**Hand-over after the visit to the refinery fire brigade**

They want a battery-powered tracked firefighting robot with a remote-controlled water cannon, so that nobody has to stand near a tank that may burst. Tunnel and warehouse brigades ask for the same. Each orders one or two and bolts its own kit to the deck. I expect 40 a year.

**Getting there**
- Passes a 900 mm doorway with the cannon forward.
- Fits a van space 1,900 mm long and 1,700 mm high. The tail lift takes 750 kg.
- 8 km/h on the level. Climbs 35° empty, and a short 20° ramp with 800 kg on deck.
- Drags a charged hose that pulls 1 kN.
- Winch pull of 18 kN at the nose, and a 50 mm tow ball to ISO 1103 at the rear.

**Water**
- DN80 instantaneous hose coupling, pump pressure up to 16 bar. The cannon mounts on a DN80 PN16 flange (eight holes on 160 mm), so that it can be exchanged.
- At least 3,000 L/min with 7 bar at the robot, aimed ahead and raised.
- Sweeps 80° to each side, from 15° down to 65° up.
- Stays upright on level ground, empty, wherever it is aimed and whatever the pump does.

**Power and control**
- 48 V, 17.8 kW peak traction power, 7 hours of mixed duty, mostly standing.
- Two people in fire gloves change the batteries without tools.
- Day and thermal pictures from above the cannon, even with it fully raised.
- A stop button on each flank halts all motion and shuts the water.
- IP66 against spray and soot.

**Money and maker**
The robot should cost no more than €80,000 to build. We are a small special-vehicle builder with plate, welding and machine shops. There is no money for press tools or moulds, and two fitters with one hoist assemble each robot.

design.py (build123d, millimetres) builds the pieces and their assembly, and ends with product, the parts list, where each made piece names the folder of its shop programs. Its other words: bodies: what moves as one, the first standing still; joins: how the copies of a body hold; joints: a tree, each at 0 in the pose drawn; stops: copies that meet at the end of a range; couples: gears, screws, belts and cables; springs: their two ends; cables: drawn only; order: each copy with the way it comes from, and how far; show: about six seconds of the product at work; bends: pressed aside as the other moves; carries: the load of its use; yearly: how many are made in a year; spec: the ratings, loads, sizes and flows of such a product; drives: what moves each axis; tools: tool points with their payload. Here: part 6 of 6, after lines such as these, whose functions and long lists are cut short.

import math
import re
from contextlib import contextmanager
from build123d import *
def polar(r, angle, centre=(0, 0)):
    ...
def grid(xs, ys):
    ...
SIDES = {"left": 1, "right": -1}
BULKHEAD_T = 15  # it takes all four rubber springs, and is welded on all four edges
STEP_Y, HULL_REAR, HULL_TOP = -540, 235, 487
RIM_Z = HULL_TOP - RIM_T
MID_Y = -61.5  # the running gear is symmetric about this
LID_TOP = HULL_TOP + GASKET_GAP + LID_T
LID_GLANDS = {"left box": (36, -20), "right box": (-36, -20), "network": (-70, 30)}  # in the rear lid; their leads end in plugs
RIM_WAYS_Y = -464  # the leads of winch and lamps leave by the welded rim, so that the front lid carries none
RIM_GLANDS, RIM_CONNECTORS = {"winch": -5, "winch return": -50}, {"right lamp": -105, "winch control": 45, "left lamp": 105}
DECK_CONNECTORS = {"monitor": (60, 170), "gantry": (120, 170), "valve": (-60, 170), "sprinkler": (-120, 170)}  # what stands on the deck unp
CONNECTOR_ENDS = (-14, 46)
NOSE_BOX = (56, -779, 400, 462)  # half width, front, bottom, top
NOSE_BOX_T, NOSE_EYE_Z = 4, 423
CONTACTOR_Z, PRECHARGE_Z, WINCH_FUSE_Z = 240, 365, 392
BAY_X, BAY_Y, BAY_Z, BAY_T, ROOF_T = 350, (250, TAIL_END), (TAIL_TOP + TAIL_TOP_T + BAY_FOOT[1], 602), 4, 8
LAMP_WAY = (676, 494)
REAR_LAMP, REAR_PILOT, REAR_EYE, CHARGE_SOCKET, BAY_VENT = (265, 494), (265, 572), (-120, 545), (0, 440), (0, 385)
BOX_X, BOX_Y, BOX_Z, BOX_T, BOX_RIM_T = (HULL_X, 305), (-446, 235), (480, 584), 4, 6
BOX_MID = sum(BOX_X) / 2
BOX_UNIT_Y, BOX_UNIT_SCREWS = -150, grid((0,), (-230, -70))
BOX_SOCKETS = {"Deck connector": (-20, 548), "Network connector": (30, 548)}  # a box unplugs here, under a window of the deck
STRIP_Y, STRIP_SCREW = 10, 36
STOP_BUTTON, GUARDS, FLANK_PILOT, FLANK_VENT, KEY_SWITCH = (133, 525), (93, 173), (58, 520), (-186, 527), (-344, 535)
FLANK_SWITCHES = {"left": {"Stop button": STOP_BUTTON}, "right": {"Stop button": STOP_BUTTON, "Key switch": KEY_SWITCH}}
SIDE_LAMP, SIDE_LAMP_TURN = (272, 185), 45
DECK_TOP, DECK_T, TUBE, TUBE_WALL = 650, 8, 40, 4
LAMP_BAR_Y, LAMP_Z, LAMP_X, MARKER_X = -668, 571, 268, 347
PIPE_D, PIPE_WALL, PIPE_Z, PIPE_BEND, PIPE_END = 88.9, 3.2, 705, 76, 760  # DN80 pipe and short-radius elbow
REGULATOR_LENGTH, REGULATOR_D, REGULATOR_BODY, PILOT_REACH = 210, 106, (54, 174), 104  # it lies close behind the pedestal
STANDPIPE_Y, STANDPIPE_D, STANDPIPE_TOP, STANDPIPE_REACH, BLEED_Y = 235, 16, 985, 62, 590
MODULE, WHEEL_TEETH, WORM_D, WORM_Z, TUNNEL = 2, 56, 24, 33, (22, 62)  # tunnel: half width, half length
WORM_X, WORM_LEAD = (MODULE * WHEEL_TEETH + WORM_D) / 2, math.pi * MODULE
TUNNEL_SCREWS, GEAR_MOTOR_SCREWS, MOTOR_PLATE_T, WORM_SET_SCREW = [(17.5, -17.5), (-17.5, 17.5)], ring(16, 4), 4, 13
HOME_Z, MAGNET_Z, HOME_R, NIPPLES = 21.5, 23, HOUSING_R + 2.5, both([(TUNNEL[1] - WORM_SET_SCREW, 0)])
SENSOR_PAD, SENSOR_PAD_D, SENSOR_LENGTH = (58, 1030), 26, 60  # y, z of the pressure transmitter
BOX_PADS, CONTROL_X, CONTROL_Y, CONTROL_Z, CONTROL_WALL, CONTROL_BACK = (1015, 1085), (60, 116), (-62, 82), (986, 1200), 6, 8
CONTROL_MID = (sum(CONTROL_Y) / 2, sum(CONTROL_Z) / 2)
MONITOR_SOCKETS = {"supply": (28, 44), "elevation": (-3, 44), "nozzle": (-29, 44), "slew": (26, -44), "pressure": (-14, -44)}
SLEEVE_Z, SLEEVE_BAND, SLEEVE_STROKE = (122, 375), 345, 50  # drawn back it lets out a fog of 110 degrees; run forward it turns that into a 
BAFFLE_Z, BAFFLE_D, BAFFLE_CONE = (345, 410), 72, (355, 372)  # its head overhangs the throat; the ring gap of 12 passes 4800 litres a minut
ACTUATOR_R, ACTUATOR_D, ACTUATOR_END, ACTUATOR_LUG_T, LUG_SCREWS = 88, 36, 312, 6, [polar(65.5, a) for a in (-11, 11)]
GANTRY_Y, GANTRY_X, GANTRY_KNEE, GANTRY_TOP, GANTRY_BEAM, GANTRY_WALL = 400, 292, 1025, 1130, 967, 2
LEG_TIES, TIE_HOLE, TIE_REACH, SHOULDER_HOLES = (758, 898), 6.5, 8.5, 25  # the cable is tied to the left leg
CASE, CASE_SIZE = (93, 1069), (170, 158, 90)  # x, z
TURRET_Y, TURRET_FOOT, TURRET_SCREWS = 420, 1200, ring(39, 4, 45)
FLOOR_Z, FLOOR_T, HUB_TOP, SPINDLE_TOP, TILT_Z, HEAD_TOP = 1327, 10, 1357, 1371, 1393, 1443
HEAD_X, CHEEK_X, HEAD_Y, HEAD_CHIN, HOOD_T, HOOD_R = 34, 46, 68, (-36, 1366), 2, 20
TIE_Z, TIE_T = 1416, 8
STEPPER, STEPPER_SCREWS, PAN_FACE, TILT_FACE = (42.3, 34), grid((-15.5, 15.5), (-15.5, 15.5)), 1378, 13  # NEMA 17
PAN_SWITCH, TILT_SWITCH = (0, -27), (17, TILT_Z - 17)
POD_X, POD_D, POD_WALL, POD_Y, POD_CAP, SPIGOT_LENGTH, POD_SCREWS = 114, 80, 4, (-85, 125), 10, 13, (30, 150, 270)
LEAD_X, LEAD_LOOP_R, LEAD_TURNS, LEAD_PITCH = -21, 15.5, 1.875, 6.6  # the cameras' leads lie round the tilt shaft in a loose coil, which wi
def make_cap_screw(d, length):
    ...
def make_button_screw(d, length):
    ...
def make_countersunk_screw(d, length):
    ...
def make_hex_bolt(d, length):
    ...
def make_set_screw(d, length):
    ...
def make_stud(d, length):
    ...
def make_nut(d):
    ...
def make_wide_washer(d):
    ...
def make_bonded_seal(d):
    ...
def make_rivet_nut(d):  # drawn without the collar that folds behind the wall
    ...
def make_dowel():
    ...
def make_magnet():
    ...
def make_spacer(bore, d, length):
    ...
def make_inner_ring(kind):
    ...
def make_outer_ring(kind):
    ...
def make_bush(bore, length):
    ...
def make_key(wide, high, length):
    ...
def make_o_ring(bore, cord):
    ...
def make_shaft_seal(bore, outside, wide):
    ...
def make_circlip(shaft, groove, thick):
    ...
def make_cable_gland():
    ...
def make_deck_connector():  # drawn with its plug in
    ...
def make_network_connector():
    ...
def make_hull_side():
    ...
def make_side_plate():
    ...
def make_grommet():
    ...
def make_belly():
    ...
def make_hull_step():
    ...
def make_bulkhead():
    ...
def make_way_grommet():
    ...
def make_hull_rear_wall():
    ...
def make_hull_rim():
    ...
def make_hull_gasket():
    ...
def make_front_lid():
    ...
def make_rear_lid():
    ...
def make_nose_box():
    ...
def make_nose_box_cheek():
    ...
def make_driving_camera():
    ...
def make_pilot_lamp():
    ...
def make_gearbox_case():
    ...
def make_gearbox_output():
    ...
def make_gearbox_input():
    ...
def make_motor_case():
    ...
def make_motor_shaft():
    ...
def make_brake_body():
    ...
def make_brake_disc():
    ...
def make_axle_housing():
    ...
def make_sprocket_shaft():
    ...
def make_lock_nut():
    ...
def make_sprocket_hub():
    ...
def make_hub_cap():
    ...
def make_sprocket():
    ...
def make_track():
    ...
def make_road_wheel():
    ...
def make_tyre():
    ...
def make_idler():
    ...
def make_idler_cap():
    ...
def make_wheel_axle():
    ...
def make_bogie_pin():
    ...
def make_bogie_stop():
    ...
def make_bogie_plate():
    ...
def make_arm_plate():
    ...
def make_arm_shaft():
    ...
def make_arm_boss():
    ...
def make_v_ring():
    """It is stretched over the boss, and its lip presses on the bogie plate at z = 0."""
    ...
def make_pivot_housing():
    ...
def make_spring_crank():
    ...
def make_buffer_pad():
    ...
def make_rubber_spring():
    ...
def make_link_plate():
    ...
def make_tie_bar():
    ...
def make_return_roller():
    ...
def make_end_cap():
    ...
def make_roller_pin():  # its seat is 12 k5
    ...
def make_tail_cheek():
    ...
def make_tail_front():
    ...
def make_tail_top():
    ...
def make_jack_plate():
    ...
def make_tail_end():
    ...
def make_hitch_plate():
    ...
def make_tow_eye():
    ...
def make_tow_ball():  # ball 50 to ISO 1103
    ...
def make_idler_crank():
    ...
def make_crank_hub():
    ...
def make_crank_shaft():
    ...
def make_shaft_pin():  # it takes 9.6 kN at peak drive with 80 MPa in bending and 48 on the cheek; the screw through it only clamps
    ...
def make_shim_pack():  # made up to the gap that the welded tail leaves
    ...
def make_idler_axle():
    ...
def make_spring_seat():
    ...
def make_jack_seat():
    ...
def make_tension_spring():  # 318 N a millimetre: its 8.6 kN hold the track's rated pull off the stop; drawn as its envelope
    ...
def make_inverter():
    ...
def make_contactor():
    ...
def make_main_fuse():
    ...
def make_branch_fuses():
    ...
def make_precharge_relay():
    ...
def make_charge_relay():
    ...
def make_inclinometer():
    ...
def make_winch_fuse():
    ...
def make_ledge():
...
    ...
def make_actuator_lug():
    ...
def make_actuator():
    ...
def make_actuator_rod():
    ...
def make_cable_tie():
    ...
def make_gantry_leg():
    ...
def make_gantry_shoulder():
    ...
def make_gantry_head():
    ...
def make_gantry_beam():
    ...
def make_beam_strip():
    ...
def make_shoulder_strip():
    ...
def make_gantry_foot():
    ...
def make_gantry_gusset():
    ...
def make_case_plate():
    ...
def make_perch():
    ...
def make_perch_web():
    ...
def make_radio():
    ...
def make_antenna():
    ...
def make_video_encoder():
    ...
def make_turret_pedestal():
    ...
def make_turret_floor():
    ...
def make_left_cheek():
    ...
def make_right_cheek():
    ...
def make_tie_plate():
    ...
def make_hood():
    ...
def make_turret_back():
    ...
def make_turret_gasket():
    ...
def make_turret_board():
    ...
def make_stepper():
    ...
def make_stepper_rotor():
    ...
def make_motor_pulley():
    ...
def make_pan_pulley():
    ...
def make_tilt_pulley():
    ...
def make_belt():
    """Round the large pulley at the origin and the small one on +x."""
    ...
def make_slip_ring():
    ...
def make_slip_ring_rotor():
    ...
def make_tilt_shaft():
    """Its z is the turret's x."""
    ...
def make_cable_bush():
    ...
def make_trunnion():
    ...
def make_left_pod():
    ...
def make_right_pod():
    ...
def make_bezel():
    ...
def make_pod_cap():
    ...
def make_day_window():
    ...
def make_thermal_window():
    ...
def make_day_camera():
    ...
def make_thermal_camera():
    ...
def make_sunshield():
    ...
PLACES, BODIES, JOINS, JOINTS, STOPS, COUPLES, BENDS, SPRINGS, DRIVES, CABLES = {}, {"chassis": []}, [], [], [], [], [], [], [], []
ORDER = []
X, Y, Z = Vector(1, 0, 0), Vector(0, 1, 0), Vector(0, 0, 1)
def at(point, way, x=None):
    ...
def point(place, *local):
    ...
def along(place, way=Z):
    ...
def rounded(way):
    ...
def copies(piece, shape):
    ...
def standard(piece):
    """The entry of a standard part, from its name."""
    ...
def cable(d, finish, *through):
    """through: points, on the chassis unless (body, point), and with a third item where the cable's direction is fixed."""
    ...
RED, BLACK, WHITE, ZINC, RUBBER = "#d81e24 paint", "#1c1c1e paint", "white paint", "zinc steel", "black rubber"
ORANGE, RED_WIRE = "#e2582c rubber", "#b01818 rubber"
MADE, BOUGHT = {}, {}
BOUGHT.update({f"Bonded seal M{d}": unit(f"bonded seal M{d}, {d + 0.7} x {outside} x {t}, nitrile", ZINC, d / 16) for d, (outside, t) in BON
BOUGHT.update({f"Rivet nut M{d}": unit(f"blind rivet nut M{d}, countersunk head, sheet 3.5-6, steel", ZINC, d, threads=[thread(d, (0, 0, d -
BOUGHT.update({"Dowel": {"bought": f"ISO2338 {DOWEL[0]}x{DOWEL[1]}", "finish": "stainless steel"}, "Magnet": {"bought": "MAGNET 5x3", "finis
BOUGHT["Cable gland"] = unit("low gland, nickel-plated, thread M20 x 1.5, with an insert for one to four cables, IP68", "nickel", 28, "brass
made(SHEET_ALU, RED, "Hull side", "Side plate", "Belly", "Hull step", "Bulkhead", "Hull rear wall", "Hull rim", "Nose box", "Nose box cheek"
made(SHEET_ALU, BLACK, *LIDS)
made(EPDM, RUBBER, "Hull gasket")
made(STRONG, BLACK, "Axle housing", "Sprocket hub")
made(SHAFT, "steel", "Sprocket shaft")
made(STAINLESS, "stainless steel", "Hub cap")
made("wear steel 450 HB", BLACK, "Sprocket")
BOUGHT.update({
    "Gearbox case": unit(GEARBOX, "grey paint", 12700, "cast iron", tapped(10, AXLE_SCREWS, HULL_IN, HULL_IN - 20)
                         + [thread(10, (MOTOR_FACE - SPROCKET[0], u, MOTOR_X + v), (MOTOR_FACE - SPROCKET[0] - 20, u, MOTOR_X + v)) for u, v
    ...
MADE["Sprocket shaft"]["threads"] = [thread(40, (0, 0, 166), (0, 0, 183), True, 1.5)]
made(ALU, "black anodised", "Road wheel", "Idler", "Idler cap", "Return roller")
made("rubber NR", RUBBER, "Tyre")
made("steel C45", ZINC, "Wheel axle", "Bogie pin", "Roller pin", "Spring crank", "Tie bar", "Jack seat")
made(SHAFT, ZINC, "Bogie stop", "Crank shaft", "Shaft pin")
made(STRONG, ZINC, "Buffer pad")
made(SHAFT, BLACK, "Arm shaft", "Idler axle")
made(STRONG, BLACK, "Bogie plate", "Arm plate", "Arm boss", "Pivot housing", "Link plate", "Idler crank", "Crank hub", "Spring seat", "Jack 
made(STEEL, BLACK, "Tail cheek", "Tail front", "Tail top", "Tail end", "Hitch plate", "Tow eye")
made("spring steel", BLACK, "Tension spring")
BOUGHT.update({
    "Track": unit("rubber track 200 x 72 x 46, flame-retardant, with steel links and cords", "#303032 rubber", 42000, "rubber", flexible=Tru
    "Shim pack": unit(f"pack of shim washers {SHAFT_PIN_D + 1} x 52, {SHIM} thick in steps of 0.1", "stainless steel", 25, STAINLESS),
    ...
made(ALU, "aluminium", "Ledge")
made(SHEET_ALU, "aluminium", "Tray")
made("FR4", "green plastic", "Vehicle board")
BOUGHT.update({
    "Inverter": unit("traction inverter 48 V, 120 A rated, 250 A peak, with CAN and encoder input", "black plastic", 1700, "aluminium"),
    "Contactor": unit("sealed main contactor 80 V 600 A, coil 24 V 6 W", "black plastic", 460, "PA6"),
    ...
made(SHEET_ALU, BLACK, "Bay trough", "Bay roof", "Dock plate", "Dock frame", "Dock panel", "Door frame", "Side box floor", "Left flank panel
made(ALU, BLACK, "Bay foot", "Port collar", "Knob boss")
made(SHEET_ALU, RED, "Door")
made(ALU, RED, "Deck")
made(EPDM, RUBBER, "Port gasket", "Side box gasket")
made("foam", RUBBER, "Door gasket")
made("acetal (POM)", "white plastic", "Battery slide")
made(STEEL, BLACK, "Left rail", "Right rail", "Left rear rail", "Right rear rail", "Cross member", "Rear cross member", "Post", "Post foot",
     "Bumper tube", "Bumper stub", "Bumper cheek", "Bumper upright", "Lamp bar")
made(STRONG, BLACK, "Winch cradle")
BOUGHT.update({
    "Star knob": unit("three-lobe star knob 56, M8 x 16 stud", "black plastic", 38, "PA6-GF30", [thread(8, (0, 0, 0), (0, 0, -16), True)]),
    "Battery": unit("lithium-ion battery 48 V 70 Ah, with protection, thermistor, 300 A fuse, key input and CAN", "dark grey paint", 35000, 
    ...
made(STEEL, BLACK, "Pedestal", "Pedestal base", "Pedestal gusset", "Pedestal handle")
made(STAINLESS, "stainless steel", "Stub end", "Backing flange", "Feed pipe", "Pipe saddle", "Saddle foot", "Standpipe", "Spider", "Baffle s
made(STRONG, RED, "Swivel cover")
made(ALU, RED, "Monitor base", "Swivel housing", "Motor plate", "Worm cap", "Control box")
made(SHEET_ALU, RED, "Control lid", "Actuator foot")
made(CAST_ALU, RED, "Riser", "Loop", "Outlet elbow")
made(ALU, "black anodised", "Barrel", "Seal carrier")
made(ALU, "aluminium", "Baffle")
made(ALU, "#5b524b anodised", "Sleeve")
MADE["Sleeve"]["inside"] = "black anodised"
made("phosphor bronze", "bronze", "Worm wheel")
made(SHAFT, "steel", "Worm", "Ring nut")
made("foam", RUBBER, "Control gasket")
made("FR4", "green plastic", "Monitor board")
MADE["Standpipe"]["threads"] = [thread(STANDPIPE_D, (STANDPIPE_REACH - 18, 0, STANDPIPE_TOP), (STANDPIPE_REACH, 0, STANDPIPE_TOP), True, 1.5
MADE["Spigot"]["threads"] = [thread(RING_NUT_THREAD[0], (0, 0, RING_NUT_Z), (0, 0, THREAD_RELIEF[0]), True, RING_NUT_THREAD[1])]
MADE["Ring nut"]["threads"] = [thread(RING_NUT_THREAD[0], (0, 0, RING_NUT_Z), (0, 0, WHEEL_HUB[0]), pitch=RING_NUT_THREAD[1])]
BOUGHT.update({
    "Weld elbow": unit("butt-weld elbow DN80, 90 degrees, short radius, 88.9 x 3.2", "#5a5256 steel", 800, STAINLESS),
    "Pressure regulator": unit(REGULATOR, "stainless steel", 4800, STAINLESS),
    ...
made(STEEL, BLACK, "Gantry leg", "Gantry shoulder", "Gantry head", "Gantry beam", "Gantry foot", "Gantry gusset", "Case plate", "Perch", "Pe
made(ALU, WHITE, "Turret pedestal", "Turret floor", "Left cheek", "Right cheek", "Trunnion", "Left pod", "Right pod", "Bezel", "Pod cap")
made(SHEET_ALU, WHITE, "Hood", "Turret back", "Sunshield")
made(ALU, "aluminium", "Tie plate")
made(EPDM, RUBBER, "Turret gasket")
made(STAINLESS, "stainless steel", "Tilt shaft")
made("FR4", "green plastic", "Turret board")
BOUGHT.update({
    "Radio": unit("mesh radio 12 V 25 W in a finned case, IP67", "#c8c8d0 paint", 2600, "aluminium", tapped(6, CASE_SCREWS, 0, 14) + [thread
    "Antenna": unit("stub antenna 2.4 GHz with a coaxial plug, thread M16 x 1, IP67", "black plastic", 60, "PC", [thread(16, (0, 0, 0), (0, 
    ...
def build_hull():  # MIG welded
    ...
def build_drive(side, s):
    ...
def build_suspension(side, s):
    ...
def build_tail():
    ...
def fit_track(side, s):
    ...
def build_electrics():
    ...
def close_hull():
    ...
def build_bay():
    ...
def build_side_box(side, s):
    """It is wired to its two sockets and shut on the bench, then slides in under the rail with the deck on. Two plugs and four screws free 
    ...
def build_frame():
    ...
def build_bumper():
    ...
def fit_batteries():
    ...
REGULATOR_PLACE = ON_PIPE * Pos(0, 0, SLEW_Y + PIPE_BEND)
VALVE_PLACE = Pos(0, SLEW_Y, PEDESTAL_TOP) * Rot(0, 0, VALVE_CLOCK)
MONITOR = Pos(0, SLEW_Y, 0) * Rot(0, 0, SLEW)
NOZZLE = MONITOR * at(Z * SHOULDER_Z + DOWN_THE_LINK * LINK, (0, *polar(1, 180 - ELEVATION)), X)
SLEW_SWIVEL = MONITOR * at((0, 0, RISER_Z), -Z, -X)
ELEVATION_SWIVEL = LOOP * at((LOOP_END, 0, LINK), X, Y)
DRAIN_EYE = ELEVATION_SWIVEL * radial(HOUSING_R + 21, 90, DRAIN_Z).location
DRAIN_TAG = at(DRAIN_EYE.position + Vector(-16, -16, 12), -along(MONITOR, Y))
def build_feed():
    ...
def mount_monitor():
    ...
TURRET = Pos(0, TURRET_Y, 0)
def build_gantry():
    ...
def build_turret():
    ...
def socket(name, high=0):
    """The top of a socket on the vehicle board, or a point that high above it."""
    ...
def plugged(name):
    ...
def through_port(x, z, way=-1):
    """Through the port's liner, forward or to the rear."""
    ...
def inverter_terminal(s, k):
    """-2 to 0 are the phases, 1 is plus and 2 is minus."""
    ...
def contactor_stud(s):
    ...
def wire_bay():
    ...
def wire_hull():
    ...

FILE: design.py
def box_socket(s, piece, end, way, u=0, v=0):
    """The end of a side box's connector inside the box (0) or at its plug (1), for a lead that runs toward +x or -x."""
    y, z = BOX_SOCKETS[piece]
    return "chassis", (s * (BOX_X[0] - CONNECTOR_ENDS[end]), y + u, z + v), X * way


def wire_network():
    """From the switch in the right box, by its socket and plug, to the computer, the gantry and both driving cameras."""
    (x, y), z, net = LID_GLANDS["network"], BOX_SOCKETS["Network connector"][1], "Network connector"
    for k, (u, v) in enumerate(grid((2.6, -2.6), (2.6, -2.6))):
        cable(5, RUBBER, (-BOX_MID + 24 - 10 * k, BOX_UNIT_Y + 95, 512), (-BOX_MID + 16 - 6 * k, -10, 520), (-BOX_MID + 16 - 3 * k, y - 10 + u, z - 8 + v), box_socket(-1, net, 0, 1, u, v))
    down = lambda u, v: [box_socket(-1, net, 1, 1, u, v), (-100, y + u, z + v - 2), *(("chassis", (x + v, y + u, LID_TOP + w), -Z) for w in (22, -10))]
    cable(5, RUBBER, box_socket(-1, net, 1, 1, 2.6, 2.6), (-70, y + 40, z + 4), (0, y + 90, z - 10), (70, y + 40, z), box_socket(1, net, 1, 1))
    cable(5, RUBBER, box_socket(1, net, 0, 1), (228, y - 14, 540), (230, -10, 526), (228, BOX_UNIT_Y + 110, 520))
    cable(5, RUBBER, *down(-2.6, 2.6), (-48, 8, 462), (-38, MID_Y, 472), (-24, -200, 476), (-14, -380, 470), (-20, -430, 440), (0, -500, 416), (0, -660, 396), (0, -712, 407), (0, -732, 424), (0, NOSE_BOX[1] + 26, NOSE_EYE_Z))
    cable(5, RUBBER, *down(2.6, -2.6), (-50, 80, 460), (-6, 170, 453), *through_port(0, 451, 1), (0, 288, 474), (0, 330, 554), (0, 400, 578), (0, 600, 572), (0, 664, 522),
          *(("chassis", (-x, LAMP_WAY[0], LAMP_WAY[1] + 4.5), -X) for x in (28, 56)), (-84, 662, 524), (REAR_EYE[0] + 10, 660, REAR_EYE[1] - 4), (REAR_EYE[0], BAY_Y[1] - 26, REAR_EYE[1]))
    cable(5, RUBBER, *down(-2.6, -2.6), (-40, 56, 462), (70, 140, 464), connector("gantry", 0))


def through_lid(name, start, aside=0):
    """From a socket or a terminal up through one of the lid's glands."""
    x, y = LID_GLANDS[name]
    return [*start, ("chassis", (x, y + aside, LID_TOP - 10), Z), ("chassis", (x, y + aside, LID_TOP + 22), Z)]


def through_rim(name):
    """From over the tray's front edge up through a gland in the hull's rim."""
    x = RIM_GLANDS[name]
    return [(x, RIM_WAYS_Y + 26, RIM_Z - 30), *(("chassis", (x, RIM_WAYS_Y, z), Z) for z in (RIM_Z - 2, HULL_TOP + 22))]


def rim_socket(name, end, aside=0):
    """The way to a connector in the rim from below (0), or its plug's end (1)."""
    x, z = RIM_CONNECTORS[name] + aside, HULL_TOP + CONNECTOR_ENDS[end]
    return [(x, RIM_WAYS_Y + 26, z - 28), ("chassis", (x, RIM_WAYS_Y, z), Z)][end:]


def connector(name, end):
    """The end of a deck connector under the lid (0) or over it (1)."""
    return "chassis", (*DECK_CONNECTORS[name], LID_TOP + CONNECTOR_ENDS[end]), Z


def wire_body():
    back = lambda s, aside: [(s * (24 + aside), -170, 466), (s * (32 + aside), -62, 460)]
    fuse = lambda x: (x, MID_Y - BULKHEAD_T / 2 - 44, WINCH_FUSE_Z)
    cable(7, RED_WIRE, contactor_stud(1), (30, 40, 300), (44, 10, 410), (36, MID_Y, 424), (30, -126, 422), fuse(28))
    cable(7, RED_WIRE, fuse(-28), (-24, -140, 420), (-6, -200, 470), (-3, -385, 466), *through_rim("winch"), (16, -470, 560), (66, -512, 577), (110, -585, 570))
    cable(7, RUBBER, inverter_terminal(-1, 2), (-70, 160, 420), (-46, MID_Y, 464), (-38, -200, 470), (-40, -385, 470), *through_rim("winch return"),
          (-24, -472, 564), (56, -518, 585), (100, -587, 576))
    for name, aside in (("winch in", -2.5), ("winch out", 2.5)):  # one lead for each coil of the reversing contactor, and four cores from the plug on
        cable(4, RUBBER, *plugged(name), (socket(name)[0], -408, 460), *rim_socket("winch control", 0, aside))
    cable(6, RUBBER, *rim_socket("winch control", 1), (58, -476, 562), (92, -520, 566), (122, -585, 566))
    for (side, s), unit_socket in zip(SIDES.items(), ("computer", "Ethernet switch")):
        cable(8, RUBBER, *plugged(f"{side} lamps"), (30 + s * 22, -412, 470), (s * 74, -426, 456), *rim_socket(f"{side} lamp", 0))
        cable(8, RUBBER, *rim_socket(f"{side} lamp", 1), (s * 130, -466, 568), (s * 190, -478, 575), (s * 250, -600, 572), (s * LAMP_X, LAMP_BAR_Y + 20, LAMP_Z))
        cable(4, RUBBER, (s * (LAMP_X + 2), LAMP_BAR_Y + 20, LAMP_Z), (s * 285, -628, LAMP_Z), (s * 330, -628, LAMP_Z), (s * MARKER_X, LAMP_BAR_Y + 20, LAMP_Z))
        strip = lambda y: ("chassis", (s * BOX_MID, STRIP_Y + y, BOX_Z[0] + BOX_T + 16), Z)
        plug = lambda u: [(s * 72, LID_GLANDS[f"{side} box"][1] + u - 12, 590), box_socket(s, "Deck connector", 1, s, u)]  # the bow lets the plug come off
        cable(8, RUBBER, *through_lid(f"{side} box", [*plugged(f"{side} box"), *back(s, 0)], 2.6), *plug(2.6))
        cable(8, RUBBER, box_socket(s, "Deck connector", 0, s, 2.6), (s * 238, -14, 528), (s * BOX_MID, STRIP_Y - 24, BOX_Z[0] + BOX_T + 16))
        cable(5, RUBBER, *through_lid(f"{side} box", [*plugged(unit_socket), *back(s, -8)], -4.2), *plug(-4.2))
        cable(5, RUBBER, box_socket(s, "Deck connector", 0, s, -4.2), (s * 238, -24, 535), (s * BOX_MID, BOX_UNIT_Y + (110 if s > 0 else 95), 520))
        cable(5, RUBBER, strip(0), (s * 240, 30, 540), (s * 232, 110, 530), (s * (BOX_X[1] - 42), *STOP_BUTTON))
        if "Key switch" in FLANK_SWITCHES[side]:
            cable(5, RUBBER, strip(-12), (s * 232, -20, 562), (s * 215, -60, 566), (s * 222, -290, 566), (s * 236, -335, 540), (s * (BOX_X[1] - 42), *KEY_SWITCH))
        cable(3, RUBBER, strip(24), (s * 252, 42, 518), (s * 270, 54, 522), (s * (BOX_X[1] - 12), *FLANK_PILOT))
        cable(5, RUBBER, strip(12), (s * 225, 50, 552), (s * 235, 170, 545), (s * 268, 185, 520), (s * SIDE_LAMP[0], SIDE_LAMP[1], BOX_Z[0] + 18))
    for name, d, plug in (("valve", 8, "valve"), ("sprinkler", 7, "sprinkler"), ("monitor", 11, "monitor"), ("gantry", 8, "mast")):
        x, y = DECK_CONNECTORS[name]
        cable(d, ORANGE, *plugged(plug), (x / 4, -170, 470), (x / 3, MID_Y, 466), (x * 0.85, y - 40, 456), connector(name, 0))
    cable(8, ORANGE, connector("valve", 1), (-62, 182, 600), (-66, 186, 670), (-62, 140, 770), (30, 100, 800), point(VALVE_PLACE, 0, 250, 10), point(VALVE_PLACE, 0, 226, 15))
    solenoid = REGULATOR_PLACE * at((PILOT_REACH, 0, sum(REGULATOR_BODY) / 2), X)
    cable(6, ORANGE, ("chassis", point(VALVE_PLACE, -24, 226, -12), along(VALVE_PLACE, Y)), (50, 72, 796), (-60, 60, 778), (-135, 20, 745), ("chassis", point(solenoid), -along(solenoid)))
    cable(7, ORANGE, connector("sprinkler", 1), (-110, 186, 600), (-80, 200, 680), (-30, 222, 775), (14, STANDPIPE_Y - 12, 860), (STANDPIPE_REACH + 8, STANDPIPE_Y, 925),
          (STANDPIPE_REACH + 12, STANDPIPE_Y, STANDPIPE_TOP - 33))


def wire_monitor():
    slewed = lambda *spot: ("slew", point(MONITOR, *spot))
    board = CONTROL_X[0] + CONTROL_BACK + 16

    def from_box(name):
        gland = MONITOR * control_gland(name).location
        return [slewed(board, *(a + b for a, b in zip(CONTROL_MID, MONITOR_SOCKETS[name]))), *(("slew", point(gland, 0, 0, z), along(gland)) for z in (-14, 22))]

    supply = [connector("monitor", 1), (66, 184, 600), (84, 186, 670), (130, 200, 740), (140, 260, 860), (125, 230, 980), (100, 130, 1045)]  # the bow gives the slew its slack
    cable(11, ORANGE, *supply, slewed(104, 200, 1085), slewed(98, 160, 1148), *from_box("supply")[::-1])
    motor = SLEW_SWIVEL * at((WORM_X, TUNNEL[1] + MOTOR_PLATE_T + 131, WORM_Z), Y)
    cable(9, ORANGE, *from_box("slew"), slewed(84, 170, 1005), slewed(20, 250, 955), slewed(-52, 250, 934), ("slew", point(motor), -along(motor)))
    cable(4, RUBBER, ("slew", point(SLEW_SWIVEL, -HOME_R - 10, 0, HOME_Z)), slewed(104, 20, 925), slewed(80, 110, 935), slewed(-10, 180, 935), ("slew", point(motor, -19, 0, -8)))
    motor = ELEVATION_SWIVEL * at((WORM_X, -TUNNEL[1] - MOTOR_PLATE_T - 131, WORM_Z), -Y)
    cable(9, ORANGE, *from_box("elevation"), slewed(76, 0, 1244), slewed(40, 36, 1205), slewed(-50, 62, 1170), slewed(-110, 50, 1200), slewed(-140, -20, 1195), slewed(-130, -80, 1150),
          ("slew", point(motor, 0, 0, 16)), ("slew", point(motor), -along(motor)))
    cable(4, RUBBER, *(("slew", point(ELEVATION_SWIVEL, *spot)) for spot in ((-HOME_R - 10, 0, HOME_Z), (-100, -24, 40), (-60, -92, 30), (10, -140, 30))), ("slew", point(motor, -19, 0, -8)))
    cable(5, RUBBER, *from_box("pressure"), slewed(84, 140, 1085), slewed(30, 164, 1045), ("slew", point(MONITOR, 0, SENSOR_PAD[0] + SENSOR_LENGTH, SENSOR_PAD[1]), -along(MONITOR, Y)))
    for e in (1, -1):  # the two halves of the tag's ring
        cable(1.5, "stainless steel", ("slew", point(DRAIN_EYE)), ("slew", point(DRAIN_TAG, 8, 12, 5 * e)), ("slew", point(DRAIN_TAG, 0, 1.3), along(DRAIN_TAG) * -e))
    cable(2, "stainless steel", ("slew", point(DRAIN_EYE)), slewed(-100, -272, 805), slewed(-44, -276, 754), slewed(-4, -250, 800), ("elevation", point(NOZZLE, -18, -46, 14)))  # the drain plug's lanyard
    bow = [slewed(106, -122, 1132), slewed(128, -86, 1086), slewed(138, -48, 1042), slewed(134, -74, 1000), slewed(120, -170, 994)]  # it hangs free, with over 100 to spare when the nozzle is right down
    cable(9, ORANGE, *from_box("nozzle"), *bow, *(("elevation", point(NOZZLE, ACTUATOR_R + x, y, z)) for x, y, z in ((46, 24, 110), (60, 2, 190))),
          ("elevation", point(NOZZLE, ACTUATOR_R + ACTUATOR_D / 2, 0, 222), along(NOZZLE, -X)))


def wire_turret():
    ties = [("chassis", (GANTRY_X - TUBE / 2 - TIE_REACH, GANTRY_Y, z + e * 6), Z) for z, e in zip(LEG_TIES, (-1, 1))]
    cable(10, ORANGE, connector("gantry", 1), (128, 188, 600), (150, 205, 668), (190, 300, 672), (240, 380, 700), *ties, (238, 430, 936), (170, 466, 948), (130, 471, CASE[1] - 79))  # 12 V, CAN and Ethernet
    cable(7, RUBBER, (50, 471, CASE[1] - 79), (40, 471, 962), (-40, 471, 962), (-50, 471, CASE[1] - 79))
    cable(8, RUBBER, (-40, 470, CASE[1] + 79), (-24, 450, 1165), (-4, 426, 1174), (0, TURRET_Y, TURRET_FOOT), (0, TURRET_Y, 1280), (0, TURRET_Y, SPINDLE_TOP - 30))
    on = lambda body, *spots: [(body, point(TURRET, *spot)) for spot in spots]
    board = TIE_Z + TIE_T + 3
    cable(4, RUBBER, *on("pan", (0, 0, SPINDLE_TOP + 7), (2, 13, 1382), (1, 18, 1400), (-6, 17, board)))
    cable(4, RUBBER, *on("pan", (8, 32, board), (8, 32, PAN_FACE + STEPPER[1])))
    cable(4, RUBBER, *on("pan", (-4, -32, board), (-4, -32, TILT_Z + STEPPER[0] / 2)))
    cable(3, RUBBER, *on("pan", (*PAN_SWITCH, FLOOR_Z + 31), (-10, -30, 1365), (-27, -24, 1375), (-26, -18, 1404), (-12, -18, 1418), (-10, -18, board)))
    cable(3, RUBBER, *on("pan", (31 - CHEEK_X, *TILT_SWITCH), (4, 18, 1382), (8, 17, 1402), (8, 17, board)))
    for s in SIDES.values():
        x, eighths = LEAD_X + 1.6 * s, round(8 * LEAD_TURNS)
        coil = [(x + LEAD_PITCH * k / 8, *polar(LEAD_LOOP_R, 90 - 45 * k, (0, TILT_Z))) for k in range(eighths, 0, -1)]
        cable(3, RUBBER, *on("pan", (-13, 4 * s, board), *coil[:8]), *on("tilt", *coil[8:], (x, 1, TILT_Z + 13), (x + s, 0, TILT_Z + 4), (x + s * 10, 0, TILT_Z), (s * 50, 0, TILT_Z), (s * 80, 0, TILT_Z), (s * 85, 20, TILT_Z), (s * 100, 38, TILT_Z), (s * POD_X, POD_Y[0] + SPIGOT_LENGTH + (56 if s > 0 else 88), TILT_Z)))


# Assembly
build_hull()
for side, s in SIDES.items():
    build_drive(side, s)
for side, s in SIDES.items():
    build_suspension(side, s)
build_tail()
build_electrics()
for side, s in SIDES.items():
    fit_track(side, s)
build_bay()
close_hull()
build_frame()
build_bumper()
for side, s in SIDES.items():
    build_side_box(side, s)
build_feed()
mount_monitor()
build_gantry()
build_turret()
fit_batteries()
wire_bay()
wire_hull()
wire_network()
wire_body()
wire_monitor()
wire_turret()


if __name__ == "__main__":
    assembly = Compound(children=[
        *copies("Belly", make_belly()),  # Belly
        *copies("Hull side", make_hull_side()),  # Hull side
        *copies("Bulkhead", make_bulkhead()),  # Bulkhead
        *copies("Hull rear wall", make_hull_rear_wall()),  # Hull rear wall
        *copies("Hull step", make_hull_step()),  # Hull step
        *copies("Hull rim", make_hull_rim()),  # Hull rim
        *copies("Nose box", make_nose_box()),  # Nose box
        *copies("Nose box cheek", make_nose_box_cheek()),  # Nose box cheek
        *copies("Grommet", make_grommet()),  # Grommet
        *copies("Way grommet", make_way_grommet()),  # Way grommet
        *copies("Vent plug", make_vent_plug()),  # Vent plug
        *copies("Driving camera", make_driving_camera()),  # Driving camera
        *copies("Pilot lamp", make_pilot_lamp()),  # Pilot lamp
        *copies("Gearbox case", make_gearbox_case()),  # Gearbox case
        *copies("Gearbox output", make_gearbox_output()),  # Gearbox output
        *copies("Gearbox input", make_gearbox_input()),  # Gearbox input
        *copies("Motor case", make_motor_case()),  # Motor case
        *copies("Motor shaft", make_motor_shaft()),  # Motor shaft
        *copies("Brake body", make_brake_body()),  # Brake body
        *copies("Brake disc", make_brake_disc()),  # Brake disc
        *copies("Cap screw M6x65", make_cap_screw(6, 65)),  # Cap screw M6x65
        *copies("Cap screw M10x25", make_cap_screw(10, 25)),  # Cap screw M10x25
        *copies("Sprocket shaft", make_sprocket_shaft()),  # Sprocket shaft
        *copies("Shaft seal 55x80x8", make_shaft_seal(55, 80, 8)),  # Shaft seal 55x80x8
        *copies("Bearing 30208 inner ring", make_inner_ring("30208")),  # Bearing 30208 inner ring
        *copies("Bearing 30208 outer ring", make_outer_ring("30208")),  # Bearing 30208 outer ring
        *copies("Axle housing", make_axle_housing()),  # Axle housing
        *copies("Lock nut", make_lock_nut()),  # Lock nut
        *copies("O ring 105x3", make_o_ring(105, 3)),  # O ring 105x3
        *copies("Key 10x8x110", make_key(10, 8, 110)),  # Key 10x8x110
        *copies("Key 14x9x50", make_key(14, 9, 50)),  # Key 14x9x50
        *copies("Bonded seal M10", make_bonded_seal(10)),  # Bonded seal M10
        *copies("Cap screw M10x40", make_cap_screw(10, 40)),  # Cap screw M10x40
        *copies("Side plate", make_side_plate()),  # Side plate
        *copies("Button screw M8x12", make_button_screw(8, 12)),  # Button screw M8x12
        *copies("Sprocket hub", make_sprocket_hub()),  # Sprocket hub
        *copies("Sprocket", make_sprocket()),  # Sprocket
        *copies("Cap screw M12x25", make_cap_screw(12, 25)),  # Cap screw M12x25
        *copies("Hub cap", make_hub_cap()),  # Hub cap
        *copies("Cap screw M12x35", make_cap_screw(12, 35)),  # Cap screw M12x35
        *copies("Stud M16x45", make_stud(16, 45)),  # Stud M16x45
        *copies("Rubber spring", make_rubber_spring()),  # Rubber spring
        *copies("Pivot housing", make_pivot_housing()),  # Pivot housing
        *copies("O ring 39x2.5", make_o_ring(39, 2.5)),  # O ring 39x2.5
        *copies("Bush 40x26", make_bush(40, 26)),  # Bush 40x26
        *copies("O ring 49x3", make_o_ring(49, 3)),  # O ring 49x3
        *copies("Cap screw M8x16", make_cap_screw(8, 16)),  # Cap screw M8x16
        *copies("Arm shaft", make_arm_shaft()),  # Arm shaft
        *copies("Arm plate", make_arm_plate()),  # Arm plate
        *copies("Arm boss", make_arm_boss()),  # Arm boss
        *copies("Bush 30x26", make_bush(30, 26)),  # Bush 30x26
        *copies("V ring", make_v_ring()),  # V ring
        *copies("Grease nipple", make_grease_nipple()),  # Grease nipple
        *copies("Bogie pin", make_bogie_pin()),  # Bogie pin
        *copies("Bogie stop", make_bogie_stop()),  # Bogie stop
        *copies("Road wheel", make_road_wheel()),  # Road wheel
        *copies("Wheel axle", make_wheel_axle()),  # Wheel axle
        *copies("Tyre", make_tyre()),  # Tyre
        *copies("Bearing 6205 inner ring", make_inner_ring("6205")),  # Bearing 6205 inner ring
        *copies("Bearing 6205 outer ring", make_outer_ring("6205")),  # Bearing 6205 outer ring
        *copies("Spacer 25.05x32x17", make_spacer(25.05, 32, 17)),  # Spacer 25.05x32x17
        *copies("Shaft seal 32x52x7", make_shaft_seal(32, 52, 7)),  # Shaft seal 32x52x7
        *copies("Bogie plate", make_bogie_plate()),  # Bogie plate
        *copies("Wide washer M10", make_wide_washer(10)),  # Wide washer M10
        *copies("Cap screw M10x20", make_cap_screw(10, 20)),  # Cap screw M10x20
        *copies("Spring crank", make_spring_crank()),  # Spring crank
        *copies("Buffer pad", make_buffer_pad()),  # Buffer pad
        *copies("Countersunk screw M6x16", make_countersunk_screw(6, 16)),  # Countersunk screw M6x16
        *copies("Stud M10x30", make_stud(10, 30)),  # Stud M10x30
        *copies("Tie bar", make_tie_bar()),  # Tie bar
        *copies("Link plate", make_link_plate()),  # Link plate
        *copies("Bush 25x11.5", make_bush(25, 11.5)),  # Bush 25x11.5
        *copies("Roller pin", make_roller_pin()),  # Roller pin
        *copies("Wide washer M8", make_wide_washer(8)),  # Wide washer M8
        *copies("Return roller", make_return_roller()),  # Return roller
        *copies("Bearing 6001 inner ring", make_inner_ring("6001")),  # Bearing 6001 inner ring
        *copies("Bearing 6001 outer ring", make_outer_ring("6001")),  # Bearing 6001 outer ring
        *copies("Shaft seal 16x28x7", make_shaft_seal(16, 28, 7)),  # Shaft seal 16x28x7
        *copies("Circlip 12x11.5x1", make_circlip(12, 11.5, 1)),  # Circlip 12x11.5x1
        *copies("End cap", make_end_cap()),  # End cap
        *copies("Button screw M10x30", make_button_screw(10, 30)),  # Button screw M10x30
        *copies("Tail front", make_tail_front()),  # Tail front
        *copies("Tail cheek", make_tail_cheek()),  # Tail cheek
        *copies("Jack plate", make_jack_plate()),  # Jack plate
        *copies("Tail end", make_tail_end()),  # Tail end
        *copies("Tail top", make_tail_top()),  # Tail top
        *copies("Hitch plate", make_hitch_plate()),  # Hitch plate
        *copies("Tow eye", make_tow_eye()),  # Tow eye
        *copies("Tow ball", make_tow_ball()),  # Tow ball
        *copies("Nut M20", make_nut(20)),  # Nut M20
        *copies("Jack seat", make_jack_seat()),  # Jack seat
        *copies("Stud M16x130", make_stud(16, 130)),  # Stud M16x130
        *copies("Nut M16", make_nut(16)),  # Nut M16
        *copies("Tension spring", make_tension_spring()),  # Tension spring
        *copies("Crank shaft", make_crank_shaft()),  # Crank shaft
        *copies("Crank hub", make_crank_hub()),  # Crank hub
        *copies("Idler crank", make_idler_crank()),  # Idler crank
        *copies("Idler axle", make_idler_axle()),  # Idler axle
        *copies("Spring seat", make_spring_seat()),  # Spring seat
        *copies("Shim pack", make_shim_pack()),  # Shim pack
        *copies("Shaft pin", make_shaft_pin()),  # Shaft pin
        *copies("Cap screw M12x60", make_cap_screw(12, 60)),  # Cap screw M12x60
        *copies("Idler", make_idler()),  # Idler
        *copies("Spacer 25.2x32x66", make_spacer(25.2, 32, 66)),  # Spacer 25.2x32x66
        *copies("Idler cap", make_idler_cap()),  # Idler cap
        *copies("Cap screw M5x16", make_cap_screw(5, 16)),  # Cap screw M5x16
        *copies("Contactor", make_contactor()),  # Contactor
        *copies("Precharge relay", make_precharge_relay()),  # Precharge relay
        *copies("Winch fuse", make_winch_fuse()),  # Winch fuse
        *copies("Inverter", make_inverter()),  # Inverter
        *copies("Cap screw M6x16", make_cap_screw(6, 16)),  # Cap screw M6x16
        *copies("Ledge", make_ledge()),  # Ledge
        *copies("Bonded seal M6", make_bonded_seal(6)),  # Bonded seal M6
        *copies("Button screw M6x20", make_button_screw(6, 20)),  # Button screw M6x20
        *copies("Rubber mount", make_rubber_mount()),  # Rubber mount
        *copies("Tray", make_tray()),  # Tray
        *copies("Large converter", make_large_converter()),  # Large converter
        *copies("Cap screw M4x8", make_cap_screw(4, 8)),  # Cap screw M4x8
        *copies("Small converter", make_small_converter()),  # Small converter
        *copies("Inclinometer", make_inclinometer()),  # Inclinometer
        *copies("Spacer 3.2x6x8", make_spacer(3.2, 6, 8)),  # Spacer 3.2x6x8
        *copies("Vehicle board", make_vehicle_board()),  # Vehicle board
        *copies("Cap screw M3x14", make_cap_screw(3, 14)),  # Cap screw M3x14
        *copies("Button screw M6x10", make_button_screw(6, 10)),  # Button screw M6x10
        *copies("Track", make_track()),  # Track
        *copies("Bay trough", make_bay_trough()),  # Bay trough
        *copies("Dock frame", make_dock_frame()),  # Dock frame
        *copies("Dock plate", make_dock_plate()),  # Dock plate
        *copies("Bay roof", make_bay_roof()),  # Bay roof
        *copies("Port collar", make_port_collar()),  # Port collar
        *copies("Bay foot", make_bay_foot()),  # Bay foot
        *copies("Camera visor", make_camera_visor()),  # Camera visor
        *copies("Door frame", make_door_frame()),  # Door frame
        *copies("Knob boss", make_knob_boss()),  # Knob boss
        *copies("Dock plug", make_dock_plug()),  # Dock plug
        *copies("Button screw M5x16", make_button_screw(5, 16)),  # Button screw M5x16
        *copies("Main fuse", make_main_fuse()),  # Main fuse
        *copies("Button screw M5x12", make_button_screw(5, 12)),  # Button screw M5x12
        *copies("Branch fuses", make_branch_fuses()),  # Branch fuses
        *copies("Charge relay", make_charge_relay()),  # Charge relay
        *copies("Battery slide", make_battery_slide()),  # Battery slide
        *copies("Button screw M6x25", make_button_screw(6, 25)),  # Button screw M6x25
        *copies("Port gasket", make_port_gasket()),  # Port gasket
        *copies("Cap screw M6x25", make_cap_screw(6, 25)),  # Cap screw M6x25
        *copies("Port liner", make_port_liner()),  # Port liner
        *copies("Cap screw M8x25", make_cap_screw(8, 25)),  # Cap screw M8x25
        *copies("Charge socket", make_charge_socket()),  # Charge socket
        *copies("Work lamp", make_work_lamp()),  # Work lamp
        *copies("Work lamp lens", make_work_lamp_lens()),  # Work lamp lens
        *copies("Nut M10", make_nut(10)),  # Nut M10
        *copies("Cable gland", make_cable_gland()),  # Cable gland
        *copies("Deck connector", make_deck_connector()),  # Deck connector
        *copies("Hull gasket", make_hull_gasket()),  # Hull gasket
        *copies("Front lid", make_front_lid()),  # Front lid
        *copies("Rear lid", make_rear_lid()),  # Rear lid
        *copies("Button screw M6x12", make_button_screw(6, 12)),  # Button screw M6x12
        *copies("Cross member", make_cross_member()),  # Cross member
        *copies("Left rail", make_left_rail()),  # Left rail
        *copies("Right rail", make_right_rail()),  # Right rail
        *copies("Left rear rail", make_left_rear_rail()),  # Left rear rail
        *copies("Lifting lug", make_lifting_lug()),  # Lifting lug
        *copies("Right rear rail", make_right_rear_rail()),  # Right rear rail
        *copies("Rear cross member", make_rear_cross_member()),  # Rear cross member
        *copies("Post", make_post()),  # Post
        *copies("Post foot", make_post_foot()),  # Post foot
        *copies("Rivet nut M8", make_rivet_nut(8)),  # Rivet nut M8
        *copies("Rivet nut M10", make_rivet_nut(10)),  # Rivet nut M10
        *copies("Spacer 10.5x16x36", make_spacer(10.5, 16, 36)),  # Spacer 10.5x16x36
        *copies("Cap screw M8x12", make_cap_screw(8, 12)),  # Cap screw M8x12
        *copies("Winch cradle", make_winch_cradle()),  # Winch cradle
        *copies("Bumper upright", make_bumper_upright()),  # Bumper upright
        *copies("Bumper tube", make_bumper_tube()),  # Bumper tube
        *copies("Bumper stub", make_bumper_stub()),  # Bumper stub
        *copies("Bumper cheek", make_bumper_cheek()),  # Bumper cheek
        *copies("Lamp bar", make_lamp_bar()),  # Lamp bar
        *copies("Marker lamp", make_marker_lamp()),  # Marker lamp
        *copies("Spacer 17x24x8", make_spacer(17, 24, 8)),  # Spacer 17x24x8
        *copies("Hex bolt M16x45", make_hex_bolt(16, 45)),  # Hex bolt M16x45
        *copies("Fairlead", make_fairlead()),  # Fairlead
        *copies("Winch", make_winch()),  # Winch
        *copies("Winch drum", make_winch_drum()),  # Winch drum
        *copies("Cap screw M8x20", make_cap_screw(8, 20)),  # Cap screw M8x20
        *copies("Cap screw M10x60", make_cap_screw(10, 60)),  # Cap screw M10x60
        *copies("Winch rope", make_winch_rope()),  # Winch rope
        *copies("Winch hook", make_winch_hook()),  # Winch hook
        *copies("Deck", make_deck()),  # Deck
        *copies("Deck nut", make_deck_nut()),  # Deck nut
        *copies("Countersunk screw M8x25", make_countersunk_screw(8, 25)),  # Countersunk screw M8x25
        *copies("Side box floor", make_side_box_floor()),  # Side box floor
        *copies("Left flank panel", make_left_flank_panel()),  # Left flank panel
        *copies("Side box inner", make_side_box_inner()),  # Side box inner
        *copies("Side box rim", make_side_box_rim()),  # Side box rim
        *copies("Button guard", make_button_guard()),  # Button guard
        *copies("Stop button", make_stop_button()),  # Stop button
        *copies("Panel nut", make_panel_nut()),  # Panel nut
        *copies("Network connector", make_network_connector()),  # Network connector
        *copies("Computer", make_computer()),  # Computer
        *copies("Terminal strip", make_terminal_strip()),  # Terminal strip
        *copies("Side lamp", make_side_lamp()),  # Side lamp
        *copies("Side lamp lens", make_side_lamp_lens()),  # Side lamp lens
        *copies("Blanking plug", make_blanking_plug()),  # Blanking plug
        *copies("Side box gasket", make_side_box_gasket()),  # Side box gasket
        *copies("Side box lid", make_side_box_lid()),  # Side box lid
        *copies("Cap screw M8x14", make_cap_screw(8, 14)),  # Cap screw M8x14
        *copies("Right flank panel", make_right_flank_panel()),  # Right flank panel
        *copies("Key switch", make_key_switch()),  # Key switch

        *copies("Ethernet switch", make_ethernet_switch()),  # Ethernet switch
        *copies("Pedestal base", make_pedestal_base()),  # Pedestal base
        *copies("Stub end", make_stub_end()),  # Stub end
        *copies("Backing flange", make_backing_flange()),  # Backing flange
        *copies("Weld elbow", make_weld_elbow()),  # Weld elbow
        *copies("Pressure regulator", make_pressure_regulator()),  # Pressure regulator
        *copies("Feed pipe", make_feed_pipe()),  # Feed pipe
        *copies("Hose coupling", make_hose_coupling()),  # Hose coupling
        *copies("Pipe saddle", make_pipe_saddle()),  # Pipe saddle
        *copies("Saddle foot", make_saddle_foot()),  # Saddle foot
        *copies("Standpipe", make_standpipe()),  # Standpipe
        *copies("Bleed valve", make_bleed_valve()),  # Bleed valve
        *copies("Sprinkler", make_sprinkler()),  # Sprinkler
        *copies("Pedestal", make_pedestal()),  # Pedestal
        *copies("Pedestal gusset", make_pedestal_gusset()),  # Pedestal gusset
        *copies("Pedestal handle", make_pedestal_handle()),  # Pedestal handle
        *copies("Button screw M10x16", make_button_screw(10, 16)),  # Button screw M10x16
        *copies("Cap screw M12x20", make_cap_screw(12, 20)),  # Cap screw M12x20
        *copies("Water valve", make_water_valve()),  # Water valve
        *copies("Valve actuator", make_valve_actuator()),  # Valve actuator
        *copies("Valve disc", make_valve_disc()),  # Valve disc
        *copies("Pipe band", make_pipe_band()),  # Pipe band
        *copies("Monitor base", make_monitor_base()),  # Monitor base
        *copies("Hex bolt M16x110", make_hex_bolt(16, 110)),  # Hex bolt M16x110
        *copies("O ring 96x3", make_o_ring(96, 3)),  # O ring 96x3
        *copies("Spigot", make_spigot()),  # Spigot
        *copies("Countersunk screw M6x20", make_countersunk_screw(6, 20)),  # Countersunk screw M6x20
        *copies("Swivel housing", make_swivel_housing()),  # Swivel housing
        *copies("Bearing SX011818 inner ring", make_inner_ring("SX011818")),  # Bearing SX011818 inner ring
        *copies("Bearing SX011818 outer ring", make_outer_ring("SX011818")),  # Bearing SX011818 outer ring
        *copies("Swivel cover", make_swivel_cover()),  # Swivel cover
        *copies("O ring 96x2", make_o_ring(96, 2)),  # O ring 96x2
        *copies("Countersunk screw M5x16", make_countersunk_screw(5, 16)),  # Countersunk screw M5x16
        *copies("Key 6x6x18", make_key(6, 6, 18)),  # Key 6x6x18
        *copies("Worm wheel", make_worm_wheel()),  # Worm wheel
        *copies("Magnet", make_magnet()),  # Magnet
        *copies("Ring nut", make_ring_nut()),  # Ring nut
        *copies("Seal carrier", make_seal_carrier()),  # Seal carrier
        *copies("O ring 88x3", make_o_ring(88, 3)),  # O ring 88x3
        *copies("O ring 115x2", make_o_ring(115, 2)),  # O ring 115x2
        *copies("Worm", make_worm()),  # Worm
        *copies("Bearing 6002 inner ring", make_inner_ring("6002")),  # Bearing 6002 inner ring
        *copies("Bearing 6002 outer ring", make_outer_ring("6002")),  # Bearing 6002 outer ring
        *copies("Worm cap", make_worm_cap()),  # Worm cap
        *copies("Gear motor", make_gear_motor()),  # Gear motor
        *copies("Gear motor shaft", make_gear_motor_shaft()),  # Gear motor shaft
        *copies("Motor plate", make_motor_plate()),  # Motor plate
        *copies("Countersunk screw M4x10", make_countersunk_screw(4, 10)),  # Countersunk screw M4x10
        *copies("Cap screw M4x12", make_cap_screw(4, 12)),  # Cap screw M4x12
        *copies("Set screw M4x6", make_set_screw(4, 6)),  # Set screw M4x6
        *copies("Home switch", make_home_switch()),  # Home switch
        *copies("Drain plug", make_drain_plug()),  # Drain plug
        *copies("Riser", make_riser()),  # Riser
        *copies("Port cap", make_port_cap()),  # Port cap
        *copies("Pressure transmitter", make_pressure_transmitter()),  # Pressure transmitter
        *copies("Dowel", make_dowel()),  # Dowel
        *copies("Loop", make_loop()),  # Loop
        *copies("Outlet elbow", make_outlet_elbow()),  # Outlet elbow
        *copies("Cap screw M8x35", make_cap_screw(8, 35)),  # Cap screw M8x35
        *copies("Nut M8", make_nut(8)),  # Nut M8
        *copies("O ring 84x3", make_o_ring(84, 3)),  # O ring 84x3
        *copies("Barrel", make_barrel()),  # Barrel
        *copies("Spider", make_spider()),  # Spider
        *copies("Baffle stem", make_baffle_stem()),  # Baffle stem
        *copies("Cap screw M12x30", make_cap_screw(12, 30)),  # Cap screw M12x30
        *copies("O ring 91x3", make_o_ring(91, 3)),  # O ring 91x3
        *copies("Cap screw M6x20", make_cap_screw(6, 20)),  # Cap screw M6x20
        *copies("Actuator foot", make_actuator_foot()),  # Actuator foot
        *copies("Actuator", make_actuator()),  # Actuator
        *copies("Actuator rod", make_actuator_rod()),  # Actuator rod
        *copies("Sleeve", make_sleeve()),  # Sleeve
        *copies("Actuator lug", make_actuator_lug()),  # Actuator lug
        *copies("Baffle", make_baffle()),  # Baffle
        *copies("Cap screw M12x40", make_cap_screw(12, 40)),  # Cap screw M12x40
        *copies("Drain tag", make_drain_tag()),  # Drain tag
        *copies("Control box", make_control_box()),  # Control box
        *copies("Bonded seal M8", make_bonded_seal(8)),  # Bonded seal M8
        *copies("Button screw M8x20", make_button_screw(8, 20)),  # Button screw M8x20
        *copies("Monitor board", make_monitor_board()),  # Monitor board
        *copies("Control gasket", make_control_gasket()),  # Control gasket
        *copies("Spacer 4.3x7x2", make_spacer(4.3, 7, 2)),  # Spacer 4.3x7x2
        *copies("Control lid", make_control_lid()),  # Control lid
        *copies("Button screw M4x16", make_button_screw(4, 16)),  # Button screw M4x16
        *copies("Gantry beam", make_gantry_beam()),  # Gantry beam
        *copies("Gantry head", make_gantry_head()),  # Gantry head
        *copies("Beam strip", make_beam_strip()),  # Beam strip
        *copies("Gantry leg", make_gantry_leg()),  # Gantry leg
        *copies("Gantry shoulder", make_gantry_shoulder()),  # Gantry shoulder
        *copies("Shoulder strip", make_shoulder_strip()),  # Shoulder strip
        *copies("Gantry foot", make_gantry_foot()),  # Gantry foot
        *copies("Gantry gusset", make_gantry_gusset()),  # Gantry gusset
        *copies("Case plate", make_case_plate()),  # Case plate
        *copies("Perch web", make_perch_web()),  # Perch web
        *copies("Perch", make_perch()),  # Perch
        *copies("Cable tie", make_cable_tie()),  # Cable tie
        *copies("Radio", make_radio()),  # Radio
        *copies("Button screw M6x16", make_button_screw(6, 16)),  # Button screw M6x16
        *copies("Video encoder", make_video_encoder()),  # Video encoder
        *copies("Antenna", make_antenna()),  # Antenna
        *copies("Spacer 6.4x14x12", make_spacer(6.4, 14, 12)),  # Spacer 6.4x14x12
        *copies("Turret pedestal", make_turret_pedestal()),  # Turret pedestal
        *copies("Cap screw M6x30", make_cap_screw(6, 30)),  # Cap screw M6x30
        *copies("Turret floor", make_turret_floor()),  # Turret floor
        *copies("Bearing 6805 inner ring", make_inner_ring("6805")),  # Bearing 6805 inner ring
        *copies("Bearing 6805 outer ring", make_outer_ring("6805")),  # Bearing 6805 outer ring
        *copies("Shaft seal 28x37x5", make_shaft_seal(28, 37, 5)),  # Shaft seal 28x37x5
        *copies("Spacer 3.2x6x41", make_spacer(3.2, 6, 41)),  # Spacer 3.2x6x41
        *copies("Stepper", make_stepper()),  # Stepper
        *copies("Stepper rotor", make_stepper_rotor()),  # Stepper rotor
        *copies("Motor pulley", make_motor_pulley()),  # Motor pulley
        *copies("Set screw M3x4", make_set_screw(3, 4)),  # Set screw M3x4
        *copies("Cap screw M3x50", make_cap_screw(3, 50)),  # Cap screw M3x50
        *copies("Pan pulley", make_pan_pulley()),  # Pan pulley
        *copies("Slip ring", make_slip_ring()),  # Slip ring
        *copies("Slip ring rotor", make_slip_ring_rotor()),  # Slip ring rotor
        *copies("Belt", make_belt()),  # Belt
        *copies("Left cheek", make_left_cheek()),  # Left cheek
        *copies("Bearing 6804 inner ring", make_inner_ring("6804")),  # Bearing 6804 inner ring
        *copies("Bearing 6804 outer ring", make_outer_ring("6804")),  # Bearing 6804 outer ring
        *copies("Shaft seal 20x30x5", make_shaft_seal(20, 30, 5)),  # Shaft seal 20x30x5
        *copies("Tilt shaft", make_tilt_shaft()),  # Tilt shaft
        *copies("Tilt pulley", make_tilt_pulley()),  # Tilt pulley
        *copies("Spacer 3.2x6x21", make_spacer(3.2, 6, 21)),  # Spacer 3.2x6x21
        *copies("Cap screw M3x30", make_cap_screw(3, 30)),  # Cap screw M3x30
        *copies("Cable bush", make_cable_bush()),  # Cable bush
        *copies("Tie plate", make_tie_plate()),  # Tie plate
        *copies("Right cheek", make_right_cheek()),  # Right cheek
        *copies("Button screw M4x20", make_button_screw(4, 20)),  # Button screw M4x20
        *copies("Spacer 3.2x6x3", make_spacer(3.2, 6, 3)),  # Spacer 3.2x6x3
        *copies("Turret board", make_turret_board()),  # Turret board
        *copies("Cap screw M3x10", make_cap_screw(3, 10)),  # Cap screw M3x10
        *copies("Hood", make_hood()),  # Hood
        *copies("Button screw M3x8", make_button_screw(3, 8)),  # Button screw M3x8
        *copies("Turret gasket", make_turret_gasket()),  # Turret gasket
        *copies("Turret back", make_turret_back()),  # Turret back
        *copies("Left pod", make_left_pod()),  # Left pod
        *copies("Trunnion", make_trunnion()),  # Trunnion
        *copies("Bezel", make_bezel()),  # Bezel
        *copies("O ring 44x2", make_o_ring(44, 2)),  # O ring 44x2
        *copies("Thermal window", make_thermal_window()),  # Thermal window
        *copies("Thermal camera", make_thermal_camera()),  # Thermal camera
        *copies("Cap screw M3x8", make_cap_screw(3, 8)),  # Cap screw M3x8
        *copies("O ring 69x2", make_o_ring(69, 2)),  # O ring 69x2
        *copies("Pod cap", make_pod_cap()),  # Pod cap
        *copies("Cap screw M4x16", make_cap_screw(4, 16)),  # Cap screw M4x16
        *copies("Right pod", make_right_pod()),  # Right pod
        *copies("Day window", make_day_window()),  # Day window
        *copies("Day camera", make_day_camera()),  # Day camera
        *copies("Sunshield", make_sunshield()),  # Sunshield
        *copies("Button screw M4x6", make_button_screw(4, 6)),  # Button screw M4x6
        *copies("Dock panel", make_dock_panel()),  # Dock panel
        *copies("Countersunk screw M5x12", make_countersunk_screw(5, 12)),  # Countersunk screw M5x12
        *copies("Battery", make_battery()),  # Battery
        *copies("Door gasket", make_door_gasket()),  # Door gasket
        *copies("Door", make_door()),  # Door
        *copies("Star knob", make_star_knob()),  # Star knob
    ])

product = {
    "name": "Tracked firefighting robot",
    "yearly": 40,
    "pieces": {piece: MADE.get(piece) or BOUGHT.get(piece) or standard(piece) for piece in PLACES},
    "bodies": BODIES, "joins": JOINS, "joints": JOINTS, "stops": STOPS, "couples": COUPLES, "bends": BENDS, "springs": SPRINGS, "drives": DRIVES,
    # The key switch lies in both batteries' key loop: with the key out their own switches are open and nothing draws current.
    # 48 V, 600 A: two batteries, dock plugs, main fuse, contactor. The precharge relay fills the inverters before the contactor closes. Behind the contactor: both inverters (250 A each;
    #   a core of 35 mm2 for each phase, and the encoder's own lead) and, on a self-resetting breaker, the winch (60 A). The returns meet on the inverters' minus terminals.
    # 48 V branches, fused in the dock: 20 A to the large converter, 10 A to the small one, and 50 A to the charge socket through a relay that only the charger's pilot pins close.
    # 24 V, 20 A, from the large converter to the vehicle board, whose switches feed the lamps. Behind a 5 A breaker and both stop buttons lie the coils of contactor, precharge relay,
    #   winch and stop relay, and both brakes. The stop relay feeds the monitor, the turret's motors, the sprinkler's switch and the valve, whose lead runs on to the regulator's solenoid (1.6 A together).
    #   So a stop cuts all nine drives, sets the brakes and closes the sprinkler, and the valve shuts from its capacitor.
    #   To tow a dead robot, 24 V on the charge socket's service pins lifts both brakes through the back contact of their relay. CAN runs to inverters, batteries, inclinometer, valve, monitor and turret.
    # 24 V, 6 A, to the monitor board: three bridges limited to 2.9 A for slew, elevation and sleeve, and inputs for two encoders, two home switches, the sleeve's potentiometer and the pressure transmitter.
    # 12 V, 12 A, from the small converter through the vehicle board: computer, Ethernet switch, inclinometer, radio, video encoder and, through the slip ring, the turret board (2 A),
    #   which has two stepper drivers set to 1.2 A, inputs for two home switches and the outlets of both cameras.
    # Ethernet runs from the switch to the computer, to both driving cameras, which it also feeds, and in the gantry's cable to the radio and on to the video encoder.
    # Each plug on the vehicle, monitor and turret boards, and on the deck and network connectors, is coded to its own socket, so that no two leads can be swapped.
    "cables": CABLES,
    "order": ORDER,
    "tools": [{"on": "Baffle-1", "at": point(NOZZLE, 0, 0, BAFFLE_Z[1]), "payload_kg": 2}],
    "carries": [{"on": ["Deck-1"], "newtons": 7850}],
    "show": [{"move": {"left sprocket": 180, "right sprocket": 180, "pan": 60, "tilt": -20, "valve": 90}, "seconds": 1.5},
             {"move": {"left sprocket": 240, "right sprocket": 120, "pan": -50, "tilt": 25, "slew": -55, "elevation": 40}, "seconds": 1.5},
             {"move": {"valve": 0, "sleeve": SLEEVE_STROKE, "winch": 180}, "seconds": 1},
             {"move": {"slew": 50, "elevation": -25, "pan": 50, "tilt": 0}, "seconds": 1.5},
             {"move": {"slew": 0, "elevation": 0, "pan": 0, "sleeve": 0, "winch": 0}, "seconds": 1}],
    "spec": {"grams": 587000,
             "size": [790, None, None], "volts": 48, "watts": 17800, "ip": 66, "run_hours": 7,
             "mates": [["Monitor base-1", "PCD 160"]],
             "flows": [{"of": "water", "bar": 7, "in": [0, PIPE_END + 110, PIPE_Z], "out": point(NOZZLE, 48, 0, SLEEVE_Z[1] - 1), "open": {"valve": 0}, "shut": {"valve": 90}, "bore": 11}],  # the ring gap at the baffle; the waterway is 76
             "loads": [{"on": "Barrel-1", "newtons": 3000, "way": rounded(-along(NOZZLE))}, {"on": "Winch-1", "newtons": 18000, "way": [0, -1, 0]}, {"in": "Riser-1", "bar": 16}, {"in": "Feed pipe-1", "bar": 16}]},
}
